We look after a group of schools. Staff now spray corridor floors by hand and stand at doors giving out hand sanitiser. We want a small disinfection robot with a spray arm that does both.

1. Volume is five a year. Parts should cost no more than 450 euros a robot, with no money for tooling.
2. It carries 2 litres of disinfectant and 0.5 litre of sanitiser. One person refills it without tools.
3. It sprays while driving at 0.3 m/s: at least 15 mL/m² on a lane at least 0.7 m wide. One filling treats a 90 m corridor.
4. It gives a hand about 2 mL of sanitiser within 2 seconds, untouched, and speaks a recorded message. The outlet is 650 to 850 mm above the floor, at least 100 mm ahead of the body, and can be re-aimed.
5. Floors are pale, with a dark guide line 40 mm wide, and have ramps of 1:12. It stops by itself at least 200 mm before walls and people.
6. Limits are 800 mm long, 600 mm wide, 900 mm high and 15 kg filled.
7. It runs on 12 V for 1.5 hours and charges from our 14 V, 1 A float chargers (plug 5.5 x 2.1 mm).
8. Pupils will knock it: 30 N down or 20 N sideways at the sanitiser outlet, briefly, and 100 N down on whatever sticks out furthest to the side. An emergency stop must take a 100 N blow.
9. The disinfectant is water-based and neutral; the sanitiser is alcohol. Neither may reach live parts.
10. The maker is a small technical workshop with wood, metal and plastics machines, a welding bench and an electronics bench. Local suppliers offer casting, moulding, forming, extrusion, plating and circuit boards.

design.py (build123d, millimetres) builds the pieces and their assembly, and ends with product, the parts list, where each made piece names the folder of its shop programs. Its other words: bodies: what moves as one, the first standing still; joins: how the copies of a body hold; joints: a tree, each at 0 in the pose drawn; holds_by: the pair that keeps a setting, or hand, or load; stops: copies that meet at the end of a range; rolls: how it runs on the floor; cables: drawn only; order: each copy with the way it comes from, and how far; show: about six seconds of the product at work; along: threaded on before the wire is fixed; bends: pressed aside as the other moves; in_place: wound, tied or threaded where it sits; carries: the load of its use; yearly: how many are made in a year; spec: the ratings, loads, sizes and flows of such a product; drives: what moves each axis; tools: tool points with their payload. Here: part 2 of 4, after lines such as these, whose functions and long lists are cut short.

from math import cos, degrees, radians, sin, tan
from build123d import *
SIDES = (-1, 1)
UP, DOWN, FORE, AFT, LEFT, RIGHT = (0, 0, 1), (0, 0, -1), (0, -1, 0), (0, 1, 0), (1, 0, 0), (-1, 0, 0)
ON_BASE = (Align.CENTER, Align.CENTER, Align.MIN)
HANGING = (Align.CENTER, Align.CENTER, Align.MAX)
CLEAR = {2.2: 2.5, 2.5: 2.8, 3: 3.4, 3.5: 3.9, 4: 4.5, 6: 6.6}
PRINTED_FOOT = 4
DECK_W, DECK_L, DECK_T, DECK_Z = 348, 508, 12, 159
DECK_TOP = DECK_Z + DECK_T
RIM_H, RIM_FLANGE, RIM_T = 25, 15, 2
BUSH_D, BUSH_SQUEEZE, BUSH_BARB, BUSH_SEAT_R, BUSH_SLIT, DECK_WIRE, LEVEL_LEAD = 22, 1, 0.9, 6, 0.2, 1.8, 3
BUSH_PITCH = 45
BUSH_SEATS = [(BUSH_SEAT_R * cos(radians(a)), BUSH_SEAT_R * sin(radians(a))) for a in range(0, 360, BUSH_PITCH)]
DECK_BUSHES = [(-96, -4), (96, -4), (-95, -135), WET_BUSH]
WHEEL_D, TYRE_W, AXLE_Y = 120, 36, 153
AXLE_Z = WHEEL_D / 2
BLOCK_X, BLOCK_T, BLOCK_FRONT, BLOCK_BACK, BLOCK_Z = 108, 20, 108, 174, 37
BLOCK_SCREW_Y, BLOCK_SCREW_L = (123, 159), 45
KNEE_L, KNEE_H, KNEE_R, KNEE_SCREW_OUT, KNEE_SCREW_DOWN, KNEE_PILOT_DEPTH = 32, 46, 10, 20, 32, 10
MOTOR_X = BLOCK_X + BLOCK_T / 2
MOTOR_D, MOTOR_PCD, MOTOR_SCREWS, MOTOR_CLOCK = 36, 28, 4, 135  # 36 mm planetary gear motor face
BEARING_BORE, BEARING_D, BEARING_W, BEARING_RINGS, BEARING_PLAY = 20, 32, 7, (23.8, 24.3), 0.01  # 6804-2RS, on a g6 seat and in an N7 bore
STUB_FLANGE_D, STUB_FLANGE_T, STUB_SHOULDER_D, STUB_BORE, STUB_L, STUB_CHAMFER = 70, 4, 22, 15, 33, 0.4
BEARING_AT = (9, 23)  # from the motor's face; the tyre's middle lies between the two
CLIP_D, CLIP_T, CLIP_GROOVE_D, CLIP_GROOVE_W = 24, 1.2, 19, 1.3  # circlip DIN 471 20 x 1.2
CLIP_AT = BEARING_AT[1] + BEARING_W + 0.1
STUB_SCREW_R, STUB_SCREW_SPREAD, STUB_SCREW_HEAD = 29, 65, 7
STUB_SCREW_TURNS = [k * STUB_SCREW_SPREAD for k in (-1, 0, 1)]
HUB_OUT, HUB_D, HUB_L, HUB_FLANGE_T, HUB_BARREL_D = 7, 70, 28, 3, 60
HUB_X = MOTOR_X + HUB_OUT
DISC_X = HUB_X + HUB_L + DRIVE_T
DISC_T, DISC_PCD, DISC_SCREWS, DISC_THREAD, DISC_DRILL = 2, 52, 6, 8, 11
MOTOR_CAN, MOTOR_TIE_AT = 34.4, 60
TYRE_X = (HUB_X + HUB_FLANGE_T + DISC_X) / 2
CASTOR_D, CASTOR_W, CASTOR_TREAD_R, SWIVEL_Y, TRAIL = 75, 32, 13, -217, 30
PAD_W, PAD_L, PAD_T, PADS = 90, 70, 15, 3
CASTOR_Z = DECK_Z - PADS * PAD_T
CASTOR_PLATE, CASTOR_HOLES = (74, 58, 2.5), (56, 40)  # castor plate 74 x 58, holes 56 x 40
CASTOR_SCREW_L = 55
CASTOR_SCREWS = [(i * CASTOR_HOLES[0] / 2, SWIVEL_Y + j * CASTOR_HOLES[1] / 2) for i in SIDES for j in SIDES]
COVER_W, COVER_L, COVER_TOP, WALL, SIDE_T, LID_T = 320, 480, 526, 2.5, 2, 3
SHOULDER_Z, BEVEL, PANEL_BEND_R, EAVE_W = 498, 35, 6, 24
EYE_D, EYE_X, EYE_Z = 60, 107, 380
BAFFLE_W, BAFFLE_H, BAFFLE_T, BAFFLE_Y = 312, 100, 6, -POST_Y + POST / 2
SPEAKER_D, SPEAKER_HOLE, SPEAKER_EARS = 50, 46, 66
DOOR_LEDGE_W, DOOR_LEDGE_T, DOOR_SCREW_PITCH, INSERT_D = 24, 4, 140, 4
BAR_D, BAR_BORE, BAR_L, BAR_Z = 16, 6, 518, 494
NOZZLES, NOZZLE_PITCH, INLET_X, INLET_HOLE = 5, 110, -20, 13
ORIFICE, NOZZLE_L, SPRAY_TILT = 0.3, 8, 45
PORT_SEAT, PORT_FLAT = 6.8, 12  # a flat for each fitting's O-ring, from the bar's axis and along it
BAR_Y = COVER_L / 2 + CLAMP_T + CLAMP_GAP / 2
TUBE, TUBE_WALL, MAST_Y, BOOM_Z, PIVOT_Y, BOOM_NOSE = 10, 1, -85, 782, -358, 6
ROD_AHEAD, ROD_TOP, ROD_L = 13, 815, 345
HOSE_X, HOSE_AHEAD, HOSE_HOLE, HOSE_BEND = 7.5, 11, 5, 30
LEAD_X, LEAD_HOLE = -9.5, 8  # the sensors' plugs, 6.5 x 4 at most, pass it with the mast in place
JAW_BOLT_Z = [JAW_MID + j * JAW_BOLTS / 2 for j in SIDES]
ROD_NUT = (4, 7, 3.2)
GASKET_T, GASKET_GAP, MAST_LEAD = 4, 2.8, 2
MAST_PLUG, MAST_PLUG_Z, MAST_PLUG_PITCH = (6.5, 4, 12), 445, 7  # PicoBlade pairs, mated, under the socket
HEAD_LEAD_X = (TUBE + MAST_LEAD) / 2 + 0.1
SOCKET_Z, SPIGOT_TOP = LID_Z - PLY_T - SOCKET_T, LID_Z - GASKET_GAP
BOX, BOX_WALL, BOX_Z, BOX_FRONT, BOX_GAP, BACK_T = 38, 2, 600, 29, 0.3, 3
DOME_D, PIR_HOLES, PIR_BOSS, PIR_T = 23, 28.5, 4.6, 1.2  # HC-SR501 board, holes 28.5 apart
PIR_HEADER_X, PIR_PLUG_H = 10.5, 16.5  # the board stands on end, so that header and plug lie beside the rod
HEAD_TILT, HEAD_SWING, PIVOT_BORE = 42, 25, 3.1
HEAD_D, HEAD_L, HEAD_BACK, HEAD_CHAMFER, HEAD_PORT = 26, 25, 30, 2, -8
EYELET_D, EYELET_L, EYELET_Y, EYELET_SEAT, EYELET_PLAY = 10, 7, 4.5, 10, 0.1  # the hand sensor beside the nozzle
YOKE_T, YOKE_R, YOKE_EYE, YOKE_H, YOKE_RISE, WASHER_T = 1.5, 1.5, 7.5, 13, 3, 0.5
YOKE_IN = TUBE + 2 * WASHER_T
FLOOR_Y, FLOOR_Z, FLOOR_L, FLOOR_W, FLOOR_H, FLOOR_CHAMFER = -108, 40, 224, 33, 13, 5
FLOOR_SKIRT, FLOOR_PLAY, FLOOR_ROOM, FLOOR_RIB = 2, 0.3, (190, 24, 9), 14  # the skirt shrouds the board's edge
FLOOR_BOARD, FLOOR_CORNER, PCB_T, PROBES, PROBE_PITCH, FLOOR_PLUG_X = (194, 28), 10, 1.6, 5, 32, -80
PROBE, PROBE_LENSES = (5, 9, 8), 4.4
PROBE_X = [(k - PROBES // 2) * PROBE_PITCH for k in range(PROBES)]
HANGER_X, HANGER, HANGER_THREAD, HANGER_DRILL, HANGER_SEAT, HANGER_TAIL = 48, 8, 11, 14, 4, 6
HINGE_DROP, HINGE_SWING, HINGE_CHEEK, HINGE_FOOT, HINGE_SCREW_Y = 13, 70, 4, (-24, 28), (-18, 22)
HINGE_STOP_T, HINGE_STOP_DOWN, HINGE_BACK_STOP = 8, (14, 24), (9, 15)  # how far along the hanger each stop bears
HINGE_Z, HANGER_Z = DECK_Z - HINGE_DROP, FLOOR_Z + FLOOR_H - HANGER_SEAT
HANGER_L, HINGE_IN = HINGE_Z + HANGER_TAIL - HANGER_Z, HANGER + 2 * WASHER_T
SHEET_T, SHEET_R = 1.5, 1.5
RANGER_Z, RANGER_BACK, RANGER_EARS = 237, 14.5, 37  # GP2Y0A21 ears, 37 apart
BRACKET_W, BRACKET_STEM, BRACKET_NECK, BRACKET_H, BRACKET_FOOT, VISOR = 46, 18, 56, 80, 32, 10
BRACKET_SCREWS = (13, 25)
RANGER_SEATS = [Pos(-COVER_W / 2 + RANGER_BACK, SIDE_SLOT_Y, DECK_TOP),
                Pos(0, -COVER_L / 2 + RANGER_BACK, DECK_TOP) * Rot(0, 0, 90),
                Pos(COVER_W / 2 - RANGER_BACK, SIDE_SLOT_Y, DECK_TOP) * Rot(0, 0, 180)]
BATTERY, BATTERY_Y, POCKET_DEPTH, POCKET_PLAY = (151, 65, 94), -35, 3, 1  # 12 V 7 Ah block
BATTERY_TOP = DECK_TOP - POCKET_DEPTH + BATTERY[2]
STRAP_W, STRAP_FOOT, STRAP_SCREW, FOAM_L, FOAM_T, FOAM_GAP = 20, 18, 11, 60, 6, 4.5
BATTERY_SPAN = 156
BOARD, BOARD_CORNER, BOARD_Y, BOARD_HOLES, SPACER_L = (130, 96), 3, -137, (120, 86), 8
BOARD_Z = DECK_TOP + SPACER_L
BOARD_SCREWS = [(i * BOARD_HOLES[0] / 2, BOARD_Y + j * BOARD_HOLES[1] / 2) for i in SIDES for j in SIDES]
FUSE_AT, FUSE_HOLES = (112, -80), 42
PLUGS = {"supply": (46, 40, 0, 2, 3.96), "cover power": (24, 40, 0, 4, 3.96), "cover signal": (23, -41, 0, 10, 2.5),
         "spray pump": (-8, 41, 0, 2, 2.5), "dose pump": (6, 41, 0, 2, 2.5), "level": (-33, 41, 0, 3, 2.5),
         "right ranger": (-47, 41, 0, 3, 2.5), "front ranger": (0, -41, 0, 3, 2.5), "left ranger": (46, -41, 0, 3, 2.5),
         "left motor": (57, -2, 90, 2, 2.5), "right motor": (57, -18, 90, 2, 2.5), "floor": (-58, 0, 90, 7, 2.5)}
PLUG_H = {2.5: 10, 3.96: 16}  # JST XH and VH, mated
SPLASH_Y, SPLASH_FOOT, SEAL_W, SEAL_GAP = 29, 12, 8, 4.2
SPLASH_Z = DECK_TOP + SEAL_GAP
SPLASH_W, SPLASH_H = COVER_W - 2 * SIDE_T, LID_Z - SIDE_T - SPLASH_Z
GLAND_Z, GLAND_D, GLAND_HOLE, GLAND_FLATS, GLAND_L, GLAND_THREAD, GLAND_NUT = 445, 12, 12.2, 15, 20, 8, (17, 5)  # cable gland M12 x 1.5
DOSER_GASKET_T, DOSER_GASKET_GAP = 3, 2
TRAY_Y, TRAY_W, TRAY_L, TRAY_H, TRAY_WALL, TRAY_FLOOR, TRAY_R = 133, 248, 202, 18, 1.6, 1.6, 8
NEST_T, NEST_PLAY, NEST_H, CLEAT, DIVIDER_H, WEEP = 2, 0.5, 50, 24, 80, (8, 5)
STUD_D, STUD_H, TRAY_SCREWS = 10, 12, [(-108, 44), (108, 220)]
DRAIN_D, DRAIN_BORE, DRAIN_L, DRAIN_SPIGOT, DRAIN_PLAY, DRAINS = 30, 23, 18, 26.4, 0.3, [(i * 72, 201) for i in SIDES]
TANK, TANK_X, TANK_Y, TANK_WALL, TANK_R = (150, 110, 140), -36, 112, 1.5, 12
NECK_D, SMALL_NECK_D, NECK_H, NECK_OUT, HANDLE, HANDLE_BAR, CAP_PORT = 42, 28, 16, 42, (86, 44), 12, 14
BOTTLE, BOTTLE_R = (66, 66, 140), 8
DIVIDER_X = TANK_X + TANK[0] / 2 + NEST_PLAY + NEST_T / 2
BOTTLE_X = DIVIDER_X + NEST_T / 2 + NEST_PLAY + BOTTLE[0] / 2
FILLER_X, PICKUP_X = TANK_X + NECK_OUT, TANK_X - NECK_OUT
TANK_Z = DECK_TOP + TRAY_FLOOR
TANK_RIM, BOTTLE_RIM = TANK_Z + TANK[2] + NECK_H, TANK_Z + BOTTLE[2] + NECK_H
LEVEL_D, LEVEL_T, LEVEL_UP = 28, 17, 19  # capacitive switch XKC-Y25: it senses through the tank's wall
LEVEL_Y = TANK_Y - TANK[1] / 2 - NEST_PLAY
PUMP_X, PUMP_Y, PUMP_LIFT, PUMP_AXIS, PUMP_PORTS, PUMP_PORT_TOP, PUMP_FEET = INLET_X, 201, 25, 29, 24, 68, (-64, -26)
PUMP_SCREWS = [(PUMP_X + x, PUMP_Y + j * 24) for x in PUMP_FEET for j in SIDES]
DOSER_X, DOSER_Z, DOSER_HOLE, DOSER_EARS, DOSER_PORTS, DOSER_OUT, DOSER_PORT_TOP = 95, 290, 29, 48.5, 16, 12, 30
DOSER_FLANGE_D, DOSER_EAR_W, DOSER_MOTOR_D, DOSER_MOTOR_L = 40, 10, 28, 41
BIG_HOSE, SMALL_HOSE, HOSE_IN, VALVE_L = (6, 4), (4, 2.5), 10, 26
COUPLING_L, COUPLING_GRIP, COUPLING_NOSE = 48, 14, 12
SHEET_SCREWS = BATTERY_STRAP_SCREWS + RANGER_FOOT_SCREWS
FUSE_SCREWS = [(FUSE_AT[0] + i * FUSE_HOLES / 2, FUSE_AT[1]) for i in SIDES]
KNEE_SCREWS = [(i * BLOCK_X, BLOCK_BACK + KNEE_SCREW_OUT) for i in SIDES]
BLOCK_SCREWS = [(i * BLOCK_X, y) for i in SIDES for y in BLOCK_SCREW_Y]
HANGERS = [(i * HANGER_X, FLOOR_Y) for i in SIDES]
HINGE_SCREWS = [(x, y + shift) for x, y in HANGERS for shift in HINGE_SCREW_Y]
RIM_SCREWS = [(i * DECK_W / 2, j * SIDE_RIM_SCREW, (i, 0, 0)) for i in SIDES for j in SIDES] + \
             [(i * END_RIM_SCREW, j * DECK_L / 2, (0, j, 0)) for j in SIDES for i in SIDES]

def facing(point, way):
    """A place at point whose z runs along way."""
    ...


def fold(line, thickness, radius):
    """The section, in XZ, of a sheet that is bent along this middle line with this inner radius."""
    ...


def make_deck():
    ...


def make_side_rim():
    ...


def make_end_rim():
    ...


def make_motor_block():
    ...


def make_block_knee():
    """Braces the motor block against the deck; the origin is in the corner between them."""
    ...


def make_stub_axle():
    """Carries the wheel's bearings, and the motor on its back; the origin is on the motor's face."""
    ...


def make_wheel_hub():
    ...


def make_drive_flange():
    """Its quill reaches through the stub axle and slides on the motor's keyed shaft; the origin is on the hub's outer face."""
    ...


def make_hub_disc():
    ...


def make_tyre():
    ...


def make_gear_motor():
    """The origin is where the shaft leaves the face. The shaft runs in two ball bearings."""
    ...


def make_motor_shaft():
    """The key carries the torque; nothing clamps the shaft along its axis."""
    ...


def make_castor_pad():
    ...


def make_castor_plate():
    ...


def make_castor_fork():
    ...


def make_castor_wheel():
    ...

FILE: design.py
# ---------------------------------------------------------------- Sensors' carriers and boards

def make_floor_bar():
    """The white cover of the floor board, open below; the origin is on the board's top."""
    with BuildPart() as bar:
        with BuildSketch(Plane.XY.offset(-FLOOR_SKIRT)):
            SlotOverall(FLOOR_L, FLOOR_W)
        extrude(amount=FLOOR_SKIRT + FLOOR_H)
        chamfer(bar.edges().group_by(Axis.Z)[-1], FLOOR_CHAMFER)
        fillet(bar.edges().group_by(Axis.Z)[0], 1)
        with BuildSketch():
            RectangleRounded(*(size + 2 * FLOOR_PLAY for size in FLOOR_BOARD), FLOOR_CORNER + FLOOR_PLAY)
        extrude(amount=-FLOOR_SKIRT, mode=Mode.SUBTRACT)
        with BuildSketch():
            SlotOverall(*FLOOR_ROOM[:2])
            with GridLocations(2 * HANGER_X, 0, 2, 1):
                Rectangle(FLOOR_RIB, FLOOR_W, mode=Mode.SUBTRACT)
        extrude(amount=FLOOR_ROOM[2], mode=Mode.SUBTRACT)
        with Locations((0, 0, FLOOR_H)), GridLocations(2 * HANGER_X, 0, 2, 1):
            Box(HANGER + FLOOR_PLAY, HANGER + FLOOR_PLAY, HANGER_SEAT, align=HANGING, mode=Mode.SUBTRACT)
            Hole(CLEAR[3] / 2)
        with Locations((FLOOR_PLUG_X, 0)):  # window for the plug
            Box(22, 9, 2 * FLOOR_H, align=ON_BASE, mode=Mode.SUBTRACT)
    return bar.part


def make_hanger():
    with BuildPart() as hanger:
        Box(HANGER, HANGER, HANGER_L, align=ON_BASE)
        with Locations(facing((0, 0, 0), DOWN)):
            Hole(1.5, HANGER_THREAD)
            Hole(1.25, HANGER_DRILL)
        with Locations(facing((0, 0, HANGER_L - HANGER_TAIL), LEFT)):
            Hole(PIVOT_BORE / 2)
    return hanger.part


def make_hanger_fork():
    """The hanger's hinge, under the deck; the origin is on the pivot."""
    foot, stop, low = HINGE_DROP - PRINTED_FOOT, -HANGER / 2 - HINGE_STOP_T, -HINGE_STOP_DOWN[1]
    front, back = HINGE_FOOT
    folded = [tuple(Vector(HANGER / 2, -down).rotate(Axis.Z, HINGE_SWING))[:2] for down in HINGE_BACK_STOP]
    with BuildPart() as fork:
        with BuildSketch(Plane.YZ):
            Polygon((back, HINGE_DROP), (front, HINGE_DROP), (front, foot), (stop, low), (HANGER / 2, low), (back, foot), align=None)
        extrude(amount=HINGE_IN / 2 + HINGE_CHEEK, both=True)
        with BuildSketch(Plane.YZ):  # the room between the cheeks, less the two stops
            with Locations((front, low)):
                Rectangle(back - front, foot - low, align=Align.MIN)
            with Locations((stop, low)):
                Rectangle(HINGE_STOP_T, HINGE_STOP_DOWN[1] - HINGE_STOP_DOWN[0], align=Align.MIN, mode=Mode.SUBTRACT)
            Polygon(*folded, *[(y, foot) for y, _ in folded[::-1]], align=None, mode=Mode.SUBTRACT)
        extrude(amount=HINGE_IN / 2, both=True, mode=Mode.SUBTRACT)
        chamfer(fork.edges().group_by(Axis.Z)[0].filter_by(Axis.Y).sort_by(Axis.X)[1:3], 0.6)
        with Locations(facing((0, 0, 0), LEFT)):
            Hole(CLEAR[3] / 2)
        with Locations(*[(0, y, HINGE_DROP) for y in HINGE_SCREW_Y]):
            Hole(CLEAR[3.5] / 2)
    return fork.part


def make_floor_board():
    with BuildPart() as board:
        with BuildSketch():
            RectangleRounded(*FLOOR_BOARD, FLOOR_CORNER)
        extrude(amount=PCB_T)
        with GridLocations(2 * HANGER_X, 0, 2, 1):
            Hole(1.6)
    return board.part


def make_controller():
    with BuildPart() as board:
        with BuildSketch():
            RectangleRounded(*BOARD, BOARD_CORNER)
        extrude(amount=PCB_T)
        with GridLocations(*BOARD_HOLES, 2, 2):
            Hole(1.6)
        for x, y, turn, pins, pitch in (PLUGS["supply"], PLUGS["cover power"]):  # JST VH pins
            with Locations(Pos(x, y) * Rot(0, 0, turn)), GridLocations(pitch, 0, pins, 1):
                Hole(0.85)
    return board.part


BRACKET_LINE = [(BRACKET_FOOT, SHEET_T / 2), (SHEET_T / 2, SHEET_T / 2), (SHEET_T / 2, BRACKET_H - SHEET_T / 2), (SHEET_T - VISOR, BRACKET_H - SHEET_T / 2)]


def make_ranger_bracket():
    """The ranger looks along -x from the upright, under a visor."""
    with BuildPart() as bracket:
        extrude(fold(BRACKET_LINE, SHEET_T, SHEET_R), amount=BRACKET_W / 2, both=True)
        with GridLocations(0, BRACKET_STEM + BRACKET_W, 1, 2):
            Box(3 * BRACKET_FOOT, BRACKET_W, 2 * BRACKET_NECK, mode=Mode.SUBTRACT)
        with Locations(*[(x, 0) for x in BRACKET_SCREWS]):
            Hole(CLEAR[3.5] / 2, 2 * SHEET_T)
        with Locations(*[facing((0, j * RANGER_EARS / 2, RANGER_Z - DECK_TOP), LEFT) for j in SIDES]):
            Hole(CLEAR[3] / 2)
    return bracket.part


# ---------------------------------------------------------------- Holders inside

STRAP_X, STRAP_TOP, STRAP_END = (BATTERY_SPAN + SHEET_T) / 2, BATTERY_TOP + FOAM_GAP - DECK_TOP + SHEET_T / 2, BATTERY_SPAN / 2 + STRAP_FOOT
STRAP_LINE = [(-STRAP_END, SHEET_T / 2), (-STRAP_X, SHEET_T / 2), (-STRAP_X, STRAP_TOP), (STRAP_X, STRAP_TOP), (STRAP_X, SHEET_T / 2), (STRAP_END, SHEET_T / 2)]


def make_battery_strap():
    with BuildPart() as hat:
        extrude(fold(STRAP_LINE, SHEET_T, SHEET_R), amount=STRAP_W / 2, both=True)
        with GridLocations(BATTERY_SPAN + 2 * STRAP_SCREW, 0, 2, 1):
            Hole(CLEAR[3.5] / 2, 2 * SHEET_T)
    return hat.part


def make_strap_pad():
    with BuildPart() as pad:
        Box(FOAM_L, STRAP_W, FOAM_T, align=ON_BASE)
    return pad.part


SPLASH_LINE = [(SPLASH_H, SIDE_T / 2), (SIDE_T / 2, SIDE_T / 2), (SIDE_T / 2, SPLASH_FOOT)]


def make_splash_wall():
    """x runs up the wall, y to the robot's right and z forward. Its edge follows the inside of the side panels."""
    knee = SHOULDER_Z - SIDE_T * tan(radians(BEVEL / 2)) - SPLASH_Z
    half, top = SPLASH_W / 2, SPLASH_W / 2 - (SPLASH_H - knee) * tan(radians(BEVEL))
    with BuildPart() as wall:
        extrude(fold(SPLASH_LINE, SIDE_T, SIDE_T), amount=half, both=True)
        with BuildSketch() as outline:
            Polygon((0, -half), (knee, -half), (SPLASH_H, -top), (SPLASH_H, top), (knee, half), (0, half), align=None)
            fillet(outline.vertices().sort_by(Axis.X)[2:], PANEL_BEND_R)
        extrude(amount=SPLASH_FOOT, mode=Mode.INTERSECT)
        with Locations((DOSER_Z - SPLASH_Z, -DOSER_X)):
            Hole(DOSER_HOLE / 2)
            with GridLocations(0, DOSER_EARS, 1, 2):
                Hole(CLEAR[3] / 2)
        with Locations((GLAND_Z - SPLASH_Z, -HOSE_X)):
            Hole(GLAND_HOLE / 2)
    return wall.part


def make_wall_seal():
    """Foam under the splash wall's foot; the cover's screws squeeze it on the deck."""
    with BuildPart() as seal:
        Box(SPLASH_W, SEAL_W, FOAM_T, align=ON_BASE)
    return seal.part


def doser_flange():
    with BuildSketch() as flange:
        SlotOverall(DOSER_EARS + DOSER_EAR_W, DOSER_EAR_W)
        Circle(DOSER_FLANGE_D / 2)
        with GridLocations(DOSER_EARS, 0, 2, 1):
            Circle(CLEAR[3] / 2, mode=Mode.SUBTRACT)
    return flange.sketch


def make_dose_gasket():
    """Foam between the dose pump and the splash wall; it hugs the motor."""
    with BuildPart() as gasket:
        extrude(doser_flange(), amount=DOSER_GASKET_T)
        Hole(DOSER_MOTOR_D / 2)
    return gasket.part


def nest(size, radius):
    """The plan of a wall round a vessel of this size."""
    with BuildSketch() as ring:
        for out, mode in ((NEST_PLAY + NEST_T, Mode.ADD), (NEST_PLAY, Mode.SUBTRACT)):
            RectangleRounded(size[0] + 2 * out, size[1] + 2 * out, radius + out, mode=mode)
    return ring.sketch


def make_drip_tray():
    with BuildPart() as tray:
        with BuildSketch():
            RectangleRounded(TRAY_W, TRAY_L, TRAY_R)
        extrude(amount=TRAY_H)
        with BuildSketch(Plane.XY.offset(TRAY_FLOOR)):
            RectangleRounded(TRAY_W - 2 * TRAY_WALL, TRAY_L - 2 * TRAY_WALL, TRAY_R - TRAY_WALL)
        extrude(amount=TRAY_H, mode=Mode.SUBTRACT)
        for x, size, radius in ((TANK_X, TANK, TANK_R), (BOTTLE_X, BOTTLE, BOTTLE_R)):
            with BuildPart() as walls:
                extrude(Pos(x, TANK_Y - TRAY_Y) * nest(size, radius), amount=NEST_H)
                chamfer(walls.faces().sort_by(Axis.Z)[-1].inner_wires()[0].edges(), 0.8)
                with Locations((x, TANK_Y - TRAY_Y)):
                    if size is TANK:  # four corner cleats
                        Box(size[0] - 2 * CLEAT, 2 * size[1], NEST_H, align=ON_BASE, mode=Mode.SUBTRACT)
                        Box(2 * size[0], size[1] - 2 * CLEAT, NEST_H, align=ON_BASE, mode=Mode.SUBTRACT)
                    else:  # a square cup, which holds the bottle while its cap is turned
                        Box(WEEP[0], 2 * size[1], TRAY_FLOOR + WEEP[1], align=ON_BASE, mode=Mode.SUBTRACT)
        with Locations((0, -TRAY_Y)):
            with Locations((DIVIDER_X, TRAY_Y)):
                Box(NEST_T, TRAY_L, DIVIDER_H, align=ON_BASE)
            for places, height in ((PUMP_SCREWS, PUMP_LIFT), (TRAY_SCREWS, STUD_H)):  # the screws pass high above any puddle
                with Locations(*places):
                    Cylinder(STUD_D / 2, height, align=ON_BASE)
                    Hole(CLEAR[3.5] / 2)
            with Locations((TANK_X, LEVEL_Y - LEVEL_T / 2)):  # the level switch's cradle
                Box(LEVEL_D + 2 * NEST_T, LEVEL_T, LEVEL_UP - 4, align=ON_BASE)
                with Locations(facing((0, 0, LEVEL_UP), AFT)):
                    Cylinder(LEVEL_D / 2 + 0.05, LEVEL_T, mode=Mode.SUBTRACT)
            with Locations(*DRAINS):
                Hole((DRAIN_SPIGOT + DRAIN_PLAY) / 2)
    return tray.part


def make_drain():
    """Bonded under the tray, flush with its floor; it ends below the deck, so that the wood stays dry."""
    with BuildPart() as drain:
        Cylinder(DRAIN_D / 2, DRAIN_L, align=HANGING)
        chamfer(drain.edges().sort_by(Axis.Z)[0], 0.8)
        Cylinder(DRAIN_SPIGOT / 2, TRAY_FLOOR, align=ON_BASE)
        Hole(DRAIN_BORE / 2)
    return drain.part


# ---------------------------------------------------------------- Bought units: liquid

def make_tank():
    """A twin-neck can with a handle: one neck to fill and rinse it, the other for the pickup."""
    with BuildPart() as tank:
        with BuildSketch(Plane.YZ):
            with Locations((0, TANK[2])):
                RectangleRounded(HANDLE[0], 2 * HANDLE[1], HANDLE_BAR + 6)
                RectangleRounded(HANDLE[0] - 2 * HANDLE_BAR, 2 * (HANDLE[1] - HANDLE_BAR), 6, mode=Mode.SUBTRACT)
        extrude(amount=HANDLE_BAR / 2, both=True)
        for wall, mode in ((0, Mode.ADD), (TANK_WALL, Mode.SUBTRACT)):
            with BuildPart(mode=mode) as shell:
                with Locations((0, 0, wall)):
                    Box(*(size - 2 * wall for size in TANK), align=ON_BASE)
                fillet(shell.edges(), TANK_R - wall)
                for x, neck in ((NECK_OUT, NECK_D), (-NECK_OUT, SMALL_NECK_D)):
                    with Locations((x, 0, TANK[2] / 2)):
                        Cylinder(neck / 2 - 2 * wall, TANK[2] / 2 + NECK_H, align=ON_BASE)
    return tank.part


def make_bottle():
    with BuildPart() as bottle:
        for wall, mode in ((0, Mode.ADD), (1, Mode.SUBTRACT)):
            with BuildPart(mode=mode) as shell:
                with Locations((0, 0, wall)):
                    Box(*(size - 2 * wall for size in BOTTLE), align=ON_BASE)
                fillet(shell.edges(), BOTTLE_R - wall)
                with Locations((0, 0, BOTTLE[2] / 2)):
                    Cylinder(SMALL_NECK_D / 2 - 3 * wall, BOTTLE[2] / 2 + NECK_H, align=ON_BASE)
    return bottle.part


def make_cap(neck, hose=None):
    """A screw cap; the origin is on the neck's rim. With a hose it has a push-in port on each side, and a valve that only lets air in."""
    with BuildPart() as cap:
        with Locations((0, 0, 3)):
            Cylinder(neck / 2 + 2.5, 15, align=HANGING)
        fillet(cap.edges().sort_by(Axis.Z)[-1], 1.5)
        Cylinder(neck / 2, 15, align=HANGING, mode=Mode.SUBTRACT)
        if hose:
            with Locations((0, 0, CAP_PORT)):
                Cylinder(hose[0] / 2 + 2, 2 * HOSE_IN + 2, align=HANGING)
                CounterBoreHole(hose[1] / 2, hose[0] / 2, HOSE_IN)
            with Locations((0, 0, CAP_PORT - HOSE_IN - 2)):
                Cylinder(hose[0] / 2, HOSE_IN, align=HANGING, mode=Mode.SUBTRACT)
            with Locations((0, neck / 2 - 6)):  # the duckbill's slit is drawn as a hole
                Cylinder(2.5, 6, align=ON_BASE)
                Hole(0.75)
    return cap.part


def make_strainer():
    with BuildPart() as strainer:
        Cylinder(9, 18, align=ON_BASE)
        Cylinder(5, 28, align=ON_BASE)
        with Locations((0, 0, 28)):
            CounterBoreHole(BIG_HOSE[1] / 2, BIG_HOSE[0] / 2, HOSE_IN, 25)
        with Locations((0, 0, 6), (0, 0, 12)), PolarLocations(0, 3, angular_range=180):
            Box(20, 3, 3, mode=Mode.SUBTRACT)
    return strainer.part


def make_level_switch():
    """The origin is on the face that looks at the tank."""
    with BuildPart() as switch:
        Cylinder(LEVEL_D / 2, LEVEL_T, align=HANGING)
        fillet(switch.edges().sort_by(Axis.Z)[0], 2)
    return switch.part


def make_pump_head():
    """The origin is level with the tops of the tray's studs, under the two push-in ports. The bypass valve returns what the nozzles don't take to the inlet,
    so the pump runs steadily at 3 bar, also with a nozzle blocked; the pressure switch only backs it up."""
    with BuildPart() as pump:
        with BuildSketch(Plane.YZ.offset(-15)):
            with Locations((0, PUMP_AXIS)):
                RectangleRounded(46, 46, 8)
        extrude(amount=30)
        with Locations((15, 0, PUMP_AXIS)):  # pressure switch
            Box(18, 22, 26, align=(Align.MIN, Align.CENTER, Align.CENTER))
        with Locations(facing((15, 0, PUMP_AXIS), LEFT)), GridLocations(34, 34, 2, 2):
            Cylinder(2.7, 2, align=ON_BASE)
        with Locations((0, 0, PUMP_PORT_TOP)), GridLocations(0, PUMP_PORTS, 1, 2):
            Cylinder(6.5, 20, align=HANGING)
            CounterBoreHole(BIG_HOSE[1] / 2, BIG_HOSE[0] / 2, HOSE_IN, PUMP_PORT_TOP - PUMP_AXIS)
        with Locations(facing((15, 0, PUMP_AXIS + 18), LEFT)):  # the bypass valve's spring cap
            Cylinder(4.5, 14, align=ON_BASE)
        with Locations(facing((0, 0, PUMP_AXIS + 18), AFT)):  # its passage, from port to port
            Cylinder(1.5, PUMP_PORTS, mode=Mode.SUBTRACT)
        with Locations(facing((0, 0, PUMP_AXIS), RIGHT)):  # diaphragm chamber
            Cylinder(16, 8, mode=Mode.SUBTRACT)
        with Locations(facing((-15, 0, PUMP_AXIS), RIGHT)):  # the motor's seat
            Hole(8, 5)
    return pump.part


def make_pump_motor():
    with BuildPart() as motor:
        with Locations(facing((-15, 0, PUMP_AXIS), RIGHT)):
            Cylinder(19, 58, align=ON_BASE)
            Cylinder(6, 61, align=ON_BASE)
            Cylinder(8, 5, align=HANGING)
    return motor.part


def make_pump_foot():
    with BuildPart() as foot:
        with BuildSketch():
            with Locations((sum(PUMP_FEET) / 2, 0)):
                RectangleRounded(52, 58, 5)
        extrude(amount=PRINTED_FOOT)
        with Locations((sum(PUMP_FEET) / 2, 0)):
            Box(44, 28, 18, align=ON_BASE)
        with Locations(facing((-15, 0, PUMP_AXIS), RIGHT)):
            Cylinder(19, 70, align=ON_BASE, mode=Mode.SUBTRACT)
        with Locations(*[(x - PUMP_X, y - PUMP_Y) for x, y in PUMP_SCREWS]):
            Hole(CLEAR[3.5] / 2)
    return foot.part


def make_dose_pump():
    """The head of a peristaltic pump; the origin is on its flange, z runs aft and y down."""
    with BuildPart() as pump:
        extrude(doser_flange(), amount=2)
        Cylinder(17, 22, align=ON_BASE)
        fillet(pump.edges().sort_by(Axis.Z)[-1], 3)
        with Locations(*[facing((i * DOSER_PORTS / 2, -DOSER_PORT_TOP, DOSER_OUT), FORE) for i in SIDES]):
            Cylinder(4.5, 22, align=HANGING)
            CounterBoreHole(SMALL_HOSE[1] / 2, SMALL_HOSE[0] / 2, HOSE_IN, DOSER_PORT_TOP)
        with Locations((0, 0, DOSER_OUT)):  # rotor chamber
            Cylinder(12, 6, mode=Mode.SUBTRACT)
    return pump.part


def make_dose_motor():
    with BuildPart() as motor:
        Cylinder(DOSER_MOTOR_D / 2, DOSER_MOTOR_L - 3, align=HANGING)
        Cylinder(5, DOSER_MOTOR_L, align=HANGING)
    return motor.part


def make_check_valve(hose):
    """Its stem plugs straight into a pump's outlet, and the hose into its top."""
    with BuildPart() as valve:
        Cylinder(hose[0] / 2, HOSE_IN, align=HANGING)
        Cylinder(hose[0] / 2 + 3, VALVE_L, align=ON_BASE)
        with Locations((0, 0, VALVE_L)):
            CounterBoreHole(hose[1] / 2, hose[0] / 2, HOSE_IN)
    return valve.part


def make_coupling_plug(hose):
    """The half of a quick coupling that stays in a cap's bulkhead. Both halves shut when they are parted."""
    with BuildPart() as plug:
        Cylinder(hose[0] / 2, HOSE_IN, align=HANGING)
        Cylinder(hose[0] / 2 + 3, COUPLING_GRIP, align=ON_BASE)
        Cylinder(hose[0] / 2 + 1, COUPLING_GRIP + COUPLING_NOSE, align=ON_BASE)
        Hole(hose[1] / 2)
    return plug.part


def make_coupling_socket(hose):
    """The half on the hose, with its thumb latch; it shares the plug's origin."""
    with BuildPart() as socket:
        with Locations((0, 0, COUPLING_GRIP)):
            Cylinder(hose[0] / 2 + 6, 20, align=ON_BASE)
            Cylinder(hose[0] / 2 + 3, COUPLING_L - COUPLING_GRIP, align=ON_BASE)
            Box(hose[0] / 2 + 9, 9, 10, align=(Align.MAX, Align.CENTER, Align.MIN))
            Cylinder(hose[0] / 2 + 1, COUPLING_NOSE, align=ON_BASE, mode=Mode.SUBTRACT)
        with Locations((0, 0, COUPLING_L)):
            CounterBoreHole(hose[1] / 2, hose[0] / 2, HOSE_IN)
    return socket.part


def make_fitting(hose, length):
    """Straight push-in fitting with an M5 stud. The O-ring in its shoulder, like that of a nozzle, is not drawn"""
    with BuildPart() as fitting:
        Cylinder(2.5, 4, align=HANGING)
        with BuildSketch():
            RegularPolygon(hose[0] / 2 + 1.5, 6, major_radius=False)
        extrude(amount=4)
        Cylinder(hose[0] / 2 + 1.5, length, align=ON_BASE)
        with Locations((0, 0, length)):
            CounterBoreHole(1.25, hose[0] / 2, HOSE_IN)
    return fitting.part


def make_spray_nozzle():
    with BuildPart() as nozzle:
        Cylinder(2.5, 4, align=HANGING)
        with BuildSketch():
            RegularPolygon(4, 6, major_radius=False)
        extrude(amount=4)
        Cylinder(4, NOZZLE_L, align=ON_BASE)
        chamfer(nozzle.edges().sort_by(Axis.Z)[-1], 2)
        with Locations(facing((0, 0, -4), DOWN)):
            CounterBoreHole(ORIFICE / 2, 1.25, NOZZLE_L + 3)
    return nozzle.part


def make_hose(size, path, radius):
    with BuildPart() as hose:
        with BuildLine() as way:
            FilletPolyline(path, radius=radius)
        with BuildSketch(Plane(path[0], z_dir=way.line % 0)):
            Circle(size[0] / 2)
            Circle(size[1] / 2, mode=Mode.SUBTRACT)
        sweep()
    return hose.part


PORT_Z, DOSER_Y, DOSER_PORT_Z = DECK_TOP + PUMP_LIFT + PUMP_PORT_TOP, SPLASH_Y + DOSER_GASKET_GAP + DOSER_OUT, DOSER_Z + DOSER_PORT_TOP
PUMP_IN_Y, PUMP_OUT_Y = PUMP_Y + PUMP_PORTS / 2, PUMP_Y - PUMP_PORTS / 2
DOSER_IN_X, DOSER_OUT_X = DOSER_X + DOSER_PORTS / 2, DOSER_X - DOSER_PORTS / 2
STRAINER_Z, INLET_L, HEAD_INLET_L = TANK_Z + TANK_WALL + 1, 27, 13
DIP_TOP = CAP_PORT - HOSE_IN - 2
TANK_DIP_Z, BOTTLE_DIP_Z = STRAINER_Z + 18, TANK_Z + 5
# The only two quick couplings stand in the caps of tank and bottle
TANK_COUPLING, BOTTLE_COUPLING = (PICKUP_X, TANK_Y, TANK_RIM + CAP_PORT), (BOTTLE_X, TANK_Y, BOTTLE_RIM + CAP_PORT)
SPRAY_VALVE, DOSE_VALVE = (PUMP_X, PUMP_OUT_Y, PORT_Z), (DOSER_OUT_X, DOSER_Y, DOSER_PORT_Z)
HEAD = Pos(0, PIVOT_Y, BOOM_Z) * Rot(90 + HEAD_TILT, 0, 0)  # z along the jet, y its top
HOSE_Y, HOSE_Z, HOSE_SAG = MAST_Y - HOSE_AHEAD, BOOM_Z - (TUBE + SMALL_HOSE[0]) / 2 - 0.3, 4
HOSE_END = (HEAD * Pos(0, HEAD_PORT, HEAD_BACK - HEAD_INLET_L + HOSE_IN)).position


def rising_from(place, length, height):
    """Two corners of a hose: its end in the top of a coupling or valve of this length."""
    x, y, z = place
    return (x, y, z + length - HOSE_IN), (x, y, height)


SUCTION_PATH = [*rising_from(TANK_COUPLING, COUPLING_L, 425), (PUMP_X, PUMP_IN_Y, 425), (PUMP_X, PUMP_IN_Y, PORT_Z - HOSE_IN)]
PRESSURE_PATH = [*rising_from(SPRAY_VALVE, VALVE_L, BAR_Z), (INLET_X, BAR_Y - PORT_SEAT - INLET_L + HOSE_IN, BAR_Z)]
SANITISER_PATH = [*rising_from(BOTTLE_COUPLING, COUPLING_L, 425), (DOSER_IN_X, DOSER_Y, 425), (DOSER_IN_X, DOSER_Y, DOSER_PORT_Z - HOSE_IN)]
# Along the wet side of the wall and through its gland, straight to the socket, up the mast, across its corner and under the boom;
# it slides in its ties, and the sag is its slack for the head's tilt
GLAND_BEND = 18
MAST_PATH = [*rising_from(DOSE_VALVE, VALVE_L, GLAND_Z), (HOSE_X, SPLASH_Y + GLAND_BEND + 5, GLAND_Z), (HOSE_X, HOSE_Y, GLAND_Z),
             (HOSE_X, HOSE_Y, HOSE_Z), (0, -150, HOSE_Z), (0, -182, HOSE_Z - HOSE_SAG), (0, -220, HOSE_Z),
             (0, HOSE_END.Y + (HOSE_Z - HOSE_END.Z) / tan(radians(HEAD_TILT)), HOSE_Z), tuple(HOSE_END)]
MAST_BENDS = [HOSE_BEND, GLAND_BEND] + [HOSE_BEND] * (len(MAST_PATH) - 4)

# ---------------------------------------------------------------- Bought units: electric

BATTERY_TABS = (62, 22)


def make_battery():
    with BuildPart() as battery:
        with BuildSketch():
            RectangleRounded(*BATTERY[:2], 4)
        extrude(amount=BATTERY[2])
        with Locations(*[(BATTERY_TABS[0], j * BATTERY_TABS[1], BATTERY[2]) for j in SIDES]):
            Box(10, 10, 1.5, align=ON_BASE)
            Box(0.8, 4.8, 7, align=ON_BASE)
    return battery.part


def make_fuse_holder():
    with BuildPart() as holder:
        with BuildSketch():
            SlotOverall(FUSE_HOLES + 10, 12)
            with GridLocations(FUSE_HOLES, 0, 2, 1):
                Circle(CLEAR[3.5] / 2, mode=Mode.SUBTRACT)
        extrude(amount=PRINTED_FOOT)
        Box(28, 14, 20, align=ON_BASE)
        with Locations((0, 0, 20)):
            Box(14.5, 0.7, 6.5, align=HANGING, mode=Mode.SUBTRACT)
    return holder.part


def make_fuse():
    with BuildPart() as fuse:
        Box(19, 5, 12, align=ON_BASE)
        Box(14.5, 0.75, 6.5, align=HANGING)
    return fuse.part


def make_plug(pins, pitch):
    """A keyed JST header with its plug in it."""
    with BuildPart() as plug:
        Box((pins + 1) * pitch, 2.3 * pitch, PLUG_H[pitch] - 3, align=ON_BASE)
        Box(pins * pitch + 0.8, 1.6 * pitch, PLUG_H[pitch], align=ON_BASE)
    return plug.part


def make_mast_plug():
    """A wire-to-wire plug in its receptacle, hanging in the lead."""
    with BuildPart() as plug:
        Box(MAST_PLUG[0], MAST_PLUG[1], MAST_PLUG[2] - 2, align=ON_BASE)
        Box(MAST_PLUG[0] - 1.5, MAST_PLUG[1] - 1, MAST_PLUG[2], align=ON_BASE)
    return plug.part


def make_ranger():
    """Looks along z from its back; its plug points down, along -y."""
    with BuildPart() as ranger:
        with BuildSketch():
            SlotCenterToCenter(RANGER_EARS, 7.5)
            with GridLocations(RANGER_EARS, 0, 2, 1):
                Circle(1.6, mode=Mode.SUBTRACT)
        extrude(amount=1.5)
        Box(29.5, 13, 7.2, align=ON_BASE)
        Box(29.5, 8.4, 13, align=ON_BASE)
        with Locations((0, 0, 13)), GridLocations(20, 0, 2, 1):
            Cylinder(3.3, 0.5, align=ON_BASE)
        with Locations((0, -9.4)):
            Box(10, 6, 7, align=ON_BASE)
    return ranger.part


def make_probe():
    """A narrow-beam diode and a phototransistor, each at the end of its own black tunnel."""
    with BuildPart() as probe:
        Box(*PROBE, align=HANGING)
        fillet(probe.edges().filter_by(Axis.Z), 2)
        with Locations((0, 0, -PROBE[2])), GridLocations(0, PROBE_LENSES, 1, 2):
            Cylinder(1.5, 1.5, align=ON_BASE, mode=Mode.SUBTRACT)
    return probe.part


def make_hand_sensor():
    """A potted reflex sensor that looks along the jet; the origin is on the head's face."""
    with BuildPart() as sensor:
        Cylinder(EYELET_D / 2, EYELET_L, align=HANGING)
        Cylinder(EYELET_D / 2 + 0.5, 0.8, align=ON_BASE)
        fillet(sensor.edges().sort_by(Axis.Z)[-1], 0.4)
    return sensor.part


def make_motion_sensor():
    """The origin is on the board's front; the dome looks along -z."""
    with BuildPart() as sensor:
        Box(24, 32.5, PIR_T, align=ON_BASE)
        with GridLocations(0, PIR_HOLES, 1, 2):
            Hole(1.15)
        with Locations((0, 0, PIR_T)):
            Box(6, 10, 2, align=ON_BASE)  # chip
            with Locations((PIR_HEADER_X, 0)):  # header with its plug
                Box(2.6, 7.8, PIR_PLUG_H, align=ON_BASE)
            with Locations((-8.5, 0)), GridLocations(0, 8, 1, 2):  # trimmers
                Box(6.5, 7, 7, align=ON_BASE)
            with GridLocations(18, 26, 2, 2):  # capacitors
                Cylinder(2.2, 7.5, align=ON_BASE)
        Box(DOME_D, DOME_D, PIR_BOSS - 0.2, align=HANGING)
        with BuildSketch(Plane.XZ):
            with BuildLine():
                Polyline((0, -12), (0, 0), (DOME_D / 2, 0), (DOME_D / 2, -6))
                RadiusArc((DOME_D / 2, -6), (0, -12), 14.1)
            make_face()
        revolve(axis=Axis.Z)
    return sensor.part


def make_speaker():
    with BuildPart() as speaker:
        with BuildSketch():
            Circle(SPEAKER_D / 2)
            SlotCenterToCenter(SPEAKER_EARS, 9, rotation=90)
            with GridLocations(0, SPEAKER_EARS, 1, 2):
                Circle(CLEAR[3] / 2, mode=Mode.SUBTRACT)
        extrude(amount=1.5)
        Cone(SPEAKER_D / 2 - 1, 13, 11, align=ON_BASE)
        Cylinder(15, 20, align=ON_BASE)
        Cone(SPEAKER_D / 2 - 4, 7, 7, align=ON_BASE, mode=Mode.SUBTRACT)
    return speaker.part


def make_stop_button():
    with BuildPart() as button:
        Cylinder(14.5, 8, align=ON_BASE)
        with Locations((0, 0, 16)):
            Cylinder(20, 12, align=ON_BASE)
        fillet(button.edges().sort_by(Axis.Z)[-1], 7)
        Cylinder(9, 16, align=ON_BASE)
        Cylinder(11, 16, align=HANGING)
        Box(12, 17, 42, align=HANGING)
    return button.part


def make_rocker():
    with BuildPart() as rocker:
        Box(21, 15, 2, align=ON_BASE)
        with BuildSketch(Plane.XZ):
            Polygon((-8.3, 2), (8.3, 2), (8.3, 5.1), (-8.3, 2.5), align=None)
        extrude(amount=5, both=True)
        Box(19, 12.7, 11, align=HANGING)
        with GridLocations(7, 0, 2, 1):
            Box(0.8, 4.8, 17.1, align=HANGING)
    return rocker.part


def make_jack():
    with BuildPart() as jack:
        Cylinder(5, 2, align=ON_BASE)
        Cylinder(4, 8, align=HANGING)
        Cylinder(3.25, 13, align=HANGING)
        with Locations((0, 0, 2)):
            Hole(2.8, 9)
    return jack.part


def make_gland():
    """Its cap nut squeezes a seal on the hose; the origin is on the wall. Drawn as one piece"""
    with BuildPart() as gland:
        Cylinder(GLAND_FLATS / 2 - 1, GLAND_L, align=ON_BASE)
        fillet(gland.edges().sort_by(Axis.Z)[-1], 3)
        for start, height in ((0, 4), (8, 7)):
            with BuildSketch(Plane.XY.offset(start)):
                RegularPolygon(GLAND_FLATS / 2, 6, major_radius=False)
            extrude(amount=height)
        Cylinder(GLAND_D / 2, GLAND_THREAD, align=HANGING)
        with Locations(facing((0, 0, -GLAND_THREAD), DOWN)):
            CounterBoreHole(SMALL_HOSE[0] / 2, 3.5, GLAND_L)
    return gland.part


def make_deck_bush():
    """Rubber, oversize for its hole, with a flange above the deck and a barb below it.

    Each seat is slit to the rim, and the hole squeezes the slits shut. The skins that close unused seats are not drawn
    """
    with BuildPart() as bush:
        Cylinder(BUSH_D / 2 + 2.5, 2, align=ON_BASE)
        Cylinder((BUSH_D + BUSH_SQUEEZE) / 2, DECK_T, align=HANGING)
        with Locations((0, 0, -DECK_T)):
            Cone(BUSH_D / 2 - 0.5, BUSH_D / 2 + BUSH_BARB, 3, align=HANGING)
        Hole(LEVEL_LEAD / 2)
        with PolarLocations(BUSH_SEAT_R, len(BUSH_SEATS)):
            Hole(DECK_WIRE / 2)
            Box(BUSH_D, BUSH_SLIT, 4 * DECK_T, align=(Align.MIN, Align.CENTER, Align.CENTER), mode=Mode.SUBTRACT)
        with Locations(Rot(0, 0, BUSH_PITCH / 2)):
            Box(BUSH_D, BUSH_SLIT, 4 * DECK_T, align=(Align.MIN, Align.CENTER, Align.CENTER), mode=Mode.SUBTRACT)
    return bush.part


def make_tie(width, height, radius, tail=0):
    """A cable tie round a bundle of this size; a tail that is left on runs along y."""
    with BuildPart() as tie:
        with BuildSketch():
            RectangleRounded(width + 1.6, height + 1.6, radius + 0.8)
            if tail:
                with Locations((-width / 2, 0)):
                    Rectangle(0.8, height / 2 + tail, align=(Align.MAX, Align.MIN))
            RectangleRounded(width, height, radius, mode=Mode.SUBTRACT)
        extrude(amount=1.25, both=True)
    return tie.part


# ---------------------------------------------------------------- Fasteners

def make_screw(standard, d, length):
    """The origin is on the face that bears, or on top of a countersunk head; the shank points to -z."""
    with BuildPart() as screw:
        Cylinder(d / 2, length, align=HANGING)
        top = 0
        if standard == "WOOD":
            Cone(d / 2, d, d / 2, align=HANGING)
        elif standard != "ISO4026":
            head, top, edge = {"TAPPING": (0.95 * d, 0.83 * d, 0.4 * d), "ISO7380": (0.95 * d, 0.55 * d, 0.47 * d), "ISO4762": (0.75 * d + 0.5, d, 0.1 * d)}[standard]
            Cylinder(head, top, align=ON_BASE)
            fillet(screw.edges().sort_by(Axis.Z)[-1], edge)
        with BuildSketch(Plane.XY.offset(top)):
            if standard in ("WOOD", "TAPPING"):
                Rectangle(0.9 * d, 0.22 * d)
                Rectangle(0.22 * d, 0.9 * d)
            else:
                RegularPolygon((0.25 if standard == "ISO4026" else 0.34) * d, 6, major_radius=False)
        extrude(amount=-0.35 * d, mode=Mode.SUBTRACT)
    return screw.part


def make_nut(d, flats, height, collar=0):
    with BuildPart() as nut:
        with BuildSketch():
            RegularPolygon(flats / 2, 6, major_radius=False)
        extrude(amount=height)
        if collar:
            Cylinder(0.47 * flats, height + collar, align=ON_BASE)
        Hole(d / 2)
    return nut.part


def make_ring(outer, bore, height):
    with BuildPart() as ring:
        Cylinder(outer / 2, height, align=ON_BASE)
        Hole(bore / 2)
    return ring.part


def make_circlip():
    with BuildPart() as clip:
        with BuildSketch():
            Circle(CLIP_D / 2)
            with PolarLocations(CLIP_D / 2 - 0.5, 2, -15, 30, endpoint=True):  # the lugs for the pliers
                Circle(2)
                Circle(1, mode=Mode.SUBTRACT)
            Circle(CLIP_GROOVE_D / 2, mode=Mode.SUBTRACT)
            Rectangle(CLIP_D, 2.4, align=(Align.MIN, Align.CENTER), mode=Mode.SUBTRACT)
        extrude(amount=CLIP_T)
    return clip.part


def make_insert():
    with BuildPart() as insert:
        Cylinder(INSERT_D / 2, DOOR_LEDGE_T, align=HANGING)
        Hole(1.5)
    return insert.part


def make_rod(d, length):
    with BuildPart() as rod:
        Cylinder(d / 2, length, align=HANGING)
    return rod.part


def make_spring_pin(d, length):
    """ISO 8752, nearly closed as it sits in its hole; it is 0.3 larger when free."""
    with BuildPart() as pin:
        Cylinder(d / 2 + 0.02, length, align=ON_BASE)
        chamfer(pin.edges().filter_by(GeomType.CIRCLE), 0.2)
        Hole(0.3 * d)
        Box(d, 0.1 * d, length, align=(Align.MIN, Align.CENTER, Align.MIN), mode=Mode.SUBTRACT)
    return pin.part


# ---------------------------------------------------------------- Places

def on_axle(side, x, turn=0):
    """A place on the axle whose z points outward, and whose x is turned up from aft."""
    return Plane((side * x, AXLE_Y, AXLE_Z), x_dir=(0, cos(radians(turn)), sin(radians(turn))), z_dir=(side, 0, 0)).location


def on_motor(side):
    """The middle of a motor's face."""
    return on_axle(side, MOTOR_X, MOTOR_CLOCK)


def across(x, y=AXLE_Y, z=AXLE_Z):
    return Plane.YZ.shift_origin((0, y, z)).offset(x).location


def upright_at(y, z):
    """A place for a panel across the robot: its y is up and its thickness runs forward."""
    return Pos(0, y, z) * Rot(90, 0, 0)


def on_deck(places, lift):
    return [Pos(x, y, DECK_TOP + lift) for x, y in places]


CASTOR = Pos(0, SWIVEL_Y, CASTOR_Z)
BOOM = Plane((0, MAST_Y, BOOM_Z), x_dir=FORE, z_dir=LEFT).location
BOX_PLACE = Plane((0, MAST_Y - BOX_FRONT, BOX_Z), x_dir=RIGHT, z_dir=AFT).location
RANGERS = [seat * Plane((0, 0, RANGER_Z - DECK_TOP), x_dir=FORE, z_dir=RIGHT).location for seat in RANGER_SEATS]
SPEAKERS = [Plane((i * EYE_X, BAFFLE_Y + BAFFLE_T, EYE_Z), x_dir=RIGHT, z_dir=AFT).location for i in SIDES]
PUMP = Pos(PUMP_X, PUMP_Y, DECK_TOP + PUMP_LIFT)
DOSER = Pos(DOSER_X, SPLASH_Y + DOSER_GASKET_GAP, DOSER_Z) * Rot(-90, 0, 0)
BEARINGS = [on_axle(i, MOTOR_X + out) for i in SIDES for out in BEARING_AT]
HINGES = [facing((i * HANGER_X, FLOOR_Y, HINGE_Z), (i, 0, 0)) for i in SIDES]  # z points outward
MAST_PLUGS = [(LEAD_X, HOSE_Y + j * MAST_PLUG_PITCH / 2) for j in SIDES]
REAR_Y, REAR_IN = COVER_L / 2, COVER_L / 2 - WALL
ROD_Y = MAST_Y - ROD_AHEAD
BOOM_TIES, MAST_TIE_Z, TIE_TAIL, ROD_TIE_Z = (-142, -235), 774, 22, 743
ROD_TO_HOSE = Vector(HOSE_X, HOSE_Y - ROD_Y)
TIE_W = TUBE / 2 + HEAD_LEAD_X + MAST_LEAD / 2
TIE_X = (TIE_W - TUBE) / 2
CHEEK_X = YOKE_IN / 2 + YOKE_T


def on_left(spot, depth=0):
    """A place on the left panel, or this far behind its face: x runs aft, y up and z outward."""
    return Plane((COVER_W / 2 - depth, *spot), x_dir=AFT, z_dir=LEFT).location


def plugs(pins, pitch=2.5):
    plug = make_plug(pins, pitch)
    return [Pos(x, BOARD_Y + y, BOARD_Z + PCB_T) * Rot(0, 0, turn) * plug for x, y, turn, n, p in PLUGS.values() if (n, p) == (pins, pitch)]


def at(places, piece):
    return [place * piece for place in places]


if __name__ == "__main__":
    rim_z, rim_x, rim_y = DECK_TOP + RIM_T, DECK_W / 2 + RIM_T, DECK_L / 2 + RIM_T
    screw_35x13, screw_m3x8, screw_m3x20 = make_screw("TAPPING", 3.5, 13), make_screw("ISO7380", 3, 8), make_screw("ISO7380", 3, 20)
    nut_m3, nut_m4, washer_m3, washer_m4 = make_nut(3, 5.5, 2.4, 1.6), make_nut(*ROD_NUT), make_ring(7, 3.2, WASHER_T), make_ring(9, 4.3, 0.8)
    hinge_out = HINGE_IN / 2 + HINGE_CHEEK
    jaw_bolts = [(MAST_Y, SOCKET_Z + z) for z in JAW_BOLT_Z]
    assembly = Compound(children=[
        Pos(0, 0, DECK_Z) * make_deck(),  # Deck-1
        *at([Plane((i * rim_x, 0, rim_z), x_dir=(0, -i, 0), z_dir=DOWN).location for i in SIDES], make_side_rim()),  # Side rim
        *at([Plane((0, j * rim_y, rim_z), x_dir=(j, 0, 0), z_dir=DOWN).location for j in SIDES], make_end_rim()),  # End rim
        *at([facing(Vector(x, y, DECK_Z + DECK_T / 2) + Vector(way) * RIM_T, way) for x, y, way in RIM_SCREWS], make_screw("WOOD", 2.5, 16)),  # Rim screw
        *at(on_deck(DECK_BUSHES, 0), make_deck_bush()),  # Deck bush

        *at([across(i * BLOCK_X - BLOCK_T / 2) for i in SIDES], make_motor_block()),  # Motor block
        *at(on_deck(BLOCK_SCREWS, 0), make_screw("WOOD", 4, BLOCK_SCREW_L)),  # Block screw
        *at([across(i * BLOCK_X - BLOCK_T / 2, BLOCK_BACK, DECK_Z) for i in SIDES], make_block_knee()),  # Block knee
        *at([facing((x, y, DECK_Z - PRINTED_FOOT), DOWN) for x, y in KNEE_SCREWS]
            + [facing((i * BLOCK_X, BLOCK_BACK + PRINTED_FOOT, DECK_Z - KNEE_SCREW_DOWN), AFT) for i in SIDES], screw_35x13),  # Knee screw
        *at([on_motor(i) for i in SIDES], make_stub_axle()),  # Stub axle
        *at([on_motor(i) * Rot(0, 0, turn) * Pos(STUB_SCREW_R, 0, STUB_FLANGE_T) for i in SIDES for turn in STUB_SCREW_TURNS], make_screw("WOOD", 3.5, 20)),  # Axle screw
        *at([on_motor(i) for i in SIDES], make_gear_motor()),  # Gear motor
        *at([on_axle(i, MOTOR_X) for i in SIDES], make_motor_shaft()),  # Motor shaft
        *at([on_motor(i) * Pos(1, 0, -MOTOR_TIE_AT) for i in SIDES], make_tie(MOTOR_CAN + 2, MOTOR_CAN, MOTOR_CAN / 2 - 0.1)),  # Motor tie
        *at([on_motor(i) * Pos(0, 0, STUB_FLANGE_T) * p for i in SIDES for p in PolarLocations(MOTOR_PCD / 2, MOTOR_SCREWS)], screw_m3x8),  # Motor screw
        *at([on_axle(i, HUB_X) for i in SIDES], make_wheel_hub()),  # Wheel hub
        *at(BEARINGS, make_ring(BEARING_RINGS[0], BEARING_BORE, BEARING_W)),  # Bearing inner ring
        *at(BEARINGS, make_ring(BEARING_D, BEARING_RINGS[1], BEARING_W)),  # Bearing outer ring
        *at([on_axle(i, MOTOR_X + CLIP_AT) for i in SIDES], make_circlip()),  # Axle circlip
        *at([on_axle(i, HUB_X + HUB_L) for i in SIDES], make_drive_flange()),  # Drive flange
        *at([on_axle(i, TYRE_X) for i in SIDES], make_tyre()),  # Tyre
        *at([on_axle(i, DISC_X) for i in SIDES], make_hub_disc()),  # Hub disc
        *at([on_axle(i, DISC_X + DISC_T) * p for i in SIDES for p in PolarLocations(DISC_PCD / 2, DISC_SCREWS, 30)], make_screw("ISO7380", 3, 12)),  # Disc screw

        *at([CASTOR * Pos(0, 0, k * PAD_T) for k in range(PADS)], make_castor_pad()),  # Castor pad
        CASTOR * make_castor_plate(),  # Castor plate-1
        CASTOR * make_castor_fork(),  # Castor fork-1
        across(0, SWIVEL_Y + TRAIL, CASTOR_D / 2) * make_castor_wheel(),  # Castor wheel-1
        *at([facing((x, y, CASTOR_Z - CASTOR_PLATE[2]), DOWN) for x, y in CASTOR_SCREWS], make_screw("TAPPING", 5.5, CASTOR_SCREW_L)),  # Castor screw

        *at([Pos(x, y, HINGE_Z) for x, y in HANGERS], make_hanger_fork()),  # Hanger fork
        *at([facing((x, y, DECK_Z - PRINTED_FOOT), DOWN) for x, y in HINGE_SCREWS], screw_35x13),  # Fork screw
        *at([p * Pos(0, 0, hinge_out + WASHER_T) for p in HINGES], make_screw("ISO4762", 3, 25)),  # Hinge bolt
        *at([p * Pos(0, 0, hinge_out) for p in HINGES], washer_m3),  # Hanger washer
        *at([p * Pos(0, 0, z) for p in HINGES for z in (HANGER / 2, -HINGE_IN / 2)], washer_m3),  # Hinge friction washer
        *at([p * facing((0, 0, -hinge_out), DOWN) for p in HINGES], washer_m3),  # Hinge wave washer
        *at([p * facing((0, 0, -hinge_out - WASHER_T), DOWN) for p in HINGES], nut_m3),  # Hinge nut
        *at([Pos(x, y, HANGER_Z) for x, y in HANGERS], make_hanger()),  # Hanger
        *at([facing((x, y, FLOOR_Z - PCB_T), DOWN) for x, y in HANGERS], screw_m3x20),  # Hanger screw
        Pos(0, FLOOR_Y, FLOOR_Z) * make_floor_bar(),  # Floor bar-1
        Pos(0, FLOOR_Y, FLOOR_Z - PCB_T) * make_floor_board(),  # Floor board-1
        *at([Pos(x, FLOOR_Y, FLOOR_Z - PCB_T) for x in PROBE_X], make_probe()),  # Floor probe
        Pos(FLOOR_PLUG_X, FLOOR_Y, FLOOR_Z) * make_plug(7, 2.5),  # Floor plug-1

        *at(RANGER_SEATS, make_ranger_bracket()),  # Ranger bracket
        *at(RANGERS, make_ranger()),  # Ranger
        *at([p * Pos(i * RANGER_EARS / 2, 0, 1.5) for p in RANGERS for i in SIDES], screw_m3x8),  # Ranger screw
        *at([p * facing((i * RANGER_EARS / 2, 0, -SHEET_T), DOWN) for p in RANGERS for i in SIDES], nut_m3),  # Ranger nut
        Pos(0, BATTERY_Y, DECK_TOP - POCKET_DEPTH) * make_battery(),  # Battery-1
        Pos(0, BATTERY_Y, DECK_TOP) * make_battery_strap(),  # Battery strap-1
        Pos(0, BATTERY_Y, BATTERY_TOP + FOAM_GAP - FOAM_T) * make_strap_pad(),  # Strap pad-1
        *at(on_deck(SHEET_SCREWS, SHEET_T), make_screw("TAPPING", 3.5, 9.5)),  # Foot screw
        Pos(0, BOARD_Y, BOARD_Z) * make_controller(),  # Controller-1
        *plugs(2, 3.96),  # Power plug
        *plugs(4, 3.96),  # Cover power plug
        *plugs(10),  # Cover signal plug
        *plugs(2),  # Two-way plug
        *plugs(3),  # Three-way plug
        *plugs(7),  # Seven-way plug
        *at(on_deck(BOARD_SCREWS, 0), make_ring(6, 3.2, SPACER_L)),  # Spacer
        *at(on_deck(BOARD_SCREWS, SPACER_L + PCB_T), make_screw("TAPPING", 2.9, 19)),  # Board screw
        Pos(*FUSE_AT, DECK_TOP) * make_fuse_holder(),  # Fuse holder-1
        Pos(*FUSE_AT, DECK_TOP + 20) * make_fuse(),  # Fuse-1

        Plane((0, SPLASH_Y, SPLASH_Z), x_dir=UP, z_dir=FORE).location * make_splash_wall(),  # Splash wall-1
        facing((HOSE_X, SPLASH_Y - SIDE_T, GLAND_Z), FORE) * make_gland(),  # Wall gland-1
        facing((HOSE_X, SPLASH_Y, GLAND_Z), AFT) * make_nut(GLAND_D, *GLAND_NUT),  # Gland nut-1
        Pos(0, SPLASH_Y - SPLASH_FOOT + SEAL_W / 2, SPLASH_Z - FOAM_T) * make_wall_seal(),  # Wall seal-1
        Pos(0, TRAY_Y, DECK_TOP) * make_drip_tray(),  # Drip tray-1
        *at(on_deck(DRAINS, 0), make_drain()),  # Drain
        *at(on_deck(FUSE_SCREWS, PRINTED_FOOT), screw_35x13),  # Deck screw
        *at(on_deck(TRAY_SCREWS, STUD_H), make_screw("TAPPING", 3.5, 22)),  # Tray screw
        *at(on_deck(PUMP_SCREWS, PUMP_LIFT + PRINTED_FOOT), make_screw("TAPPING", 3.5, 38)),  # Pump screw
        facing((TANK_X, LEVEL_Y, DECK_TOP + LEVEL_UP), AFT) * make_level_switch(),  # Level switch-1
        Pos(TANK_X, TANK_Y, TANK_Z) * make_tank(),  # Tank-1
        Pos(FILLER_X, TANK_Y, TANK_RIM) * make_cap(NECK_D),  # Tank cap-1
        Pos(PICKUP_X, TANK_Y, TANK_RIM) * make_cap(SMALL_NECK_D, BIG_HOSE),  # Pickup cap-1
        Pos(PICKUP_X, TANK_Y, TANK_DIP_Z) * make_ring(*BIG_HOSE, TANK_RIM + DIP_TOP - TANK_DIP_Z),  # Tank dip tube-1
        Pos(PICKUP_X, TANK_Y, STRAINER_Z) * make_strainer(),  # Strainer-1
        Pos(BOTTLE_X, TANK_Y, TANK_Z) * make_bottle(),  # Bottle-1
        Pos(BOTTLE_X, TANK_Y, BOTTLE_RIM) * make_cap(SMALL_NECK_D, SMALL_HOSE),  # Bottle cap-1
        Pos(BOTTLE_X, TANK_Y, BOTTLE_DIP_Z) * make_ring(*SMALL_HOSE, BOTTLE_RIM + DIP_TOP - BOTTLE_DIP_Z),  # Bottle dip tube-1
        Pos(TANK_COUPLING) * make_coupling_plug(BIG_HOSE),  # Spray coupling plug-1
        Pos(TANK_COUPLING) * make_coupling_socket(BIG_HOSE),  # Spray coupling socket-1
        Pos(BOTTLE_COUPLING) * make_coupling_plug(SMALL_HOSE),  # Dose coupling plug-1
        Pos(BOTTLE_COUPLING) * make_coupling_socket(SMALL_HOSE),  # Dose coupling socket-1
        PUMP * make_pump_head(),  # Spray pump-1
        PUMP * make_pump_motor(),  # Pump motor-1
        PUMP * make_pump_foot(),  # Pump foot-1
        Pos(SPRAY_VALVE) * make_check_valve(BIG_HOSE),  # Spray valve-1
        DOSER * Pos(0, 0, -DOSER_GASKET_GAP) * make_dose_gasket(),  # Dose gasket-1
        DOSER * make_dose_pump(),  # Dose pump-1
        DOSER * make_dose_motor(),  # Dose motor-1
        *at([DOSER * Pos(i * DOSER_EARS / 2, 0, 2) for i in SIDES], make_screw("ISO7380", 3, 12)),  # Doser screw
        *at([DOSER * facing((i * DOSER_EARS / 2, 0, -DOSER_GASKET_GAP - SIDE_T), DOWN) for i in SIDES], nut_m3),  # Doser nut
        Pos(DOSE_VALVE) * make_check_valve(SMALL_HOSE),  # Dose valve-1
        make_hose(BIG_HOSE, SUCTION_PATH, 30),  # Suction hose-1
        make_hose(BIG_HOSE, PRESSURE_PATH, 28),  # Pressure hose-1
        make_hose(SMALL_HOSE, SANITISER_PATH, 25),  # Sanitiser hose-1
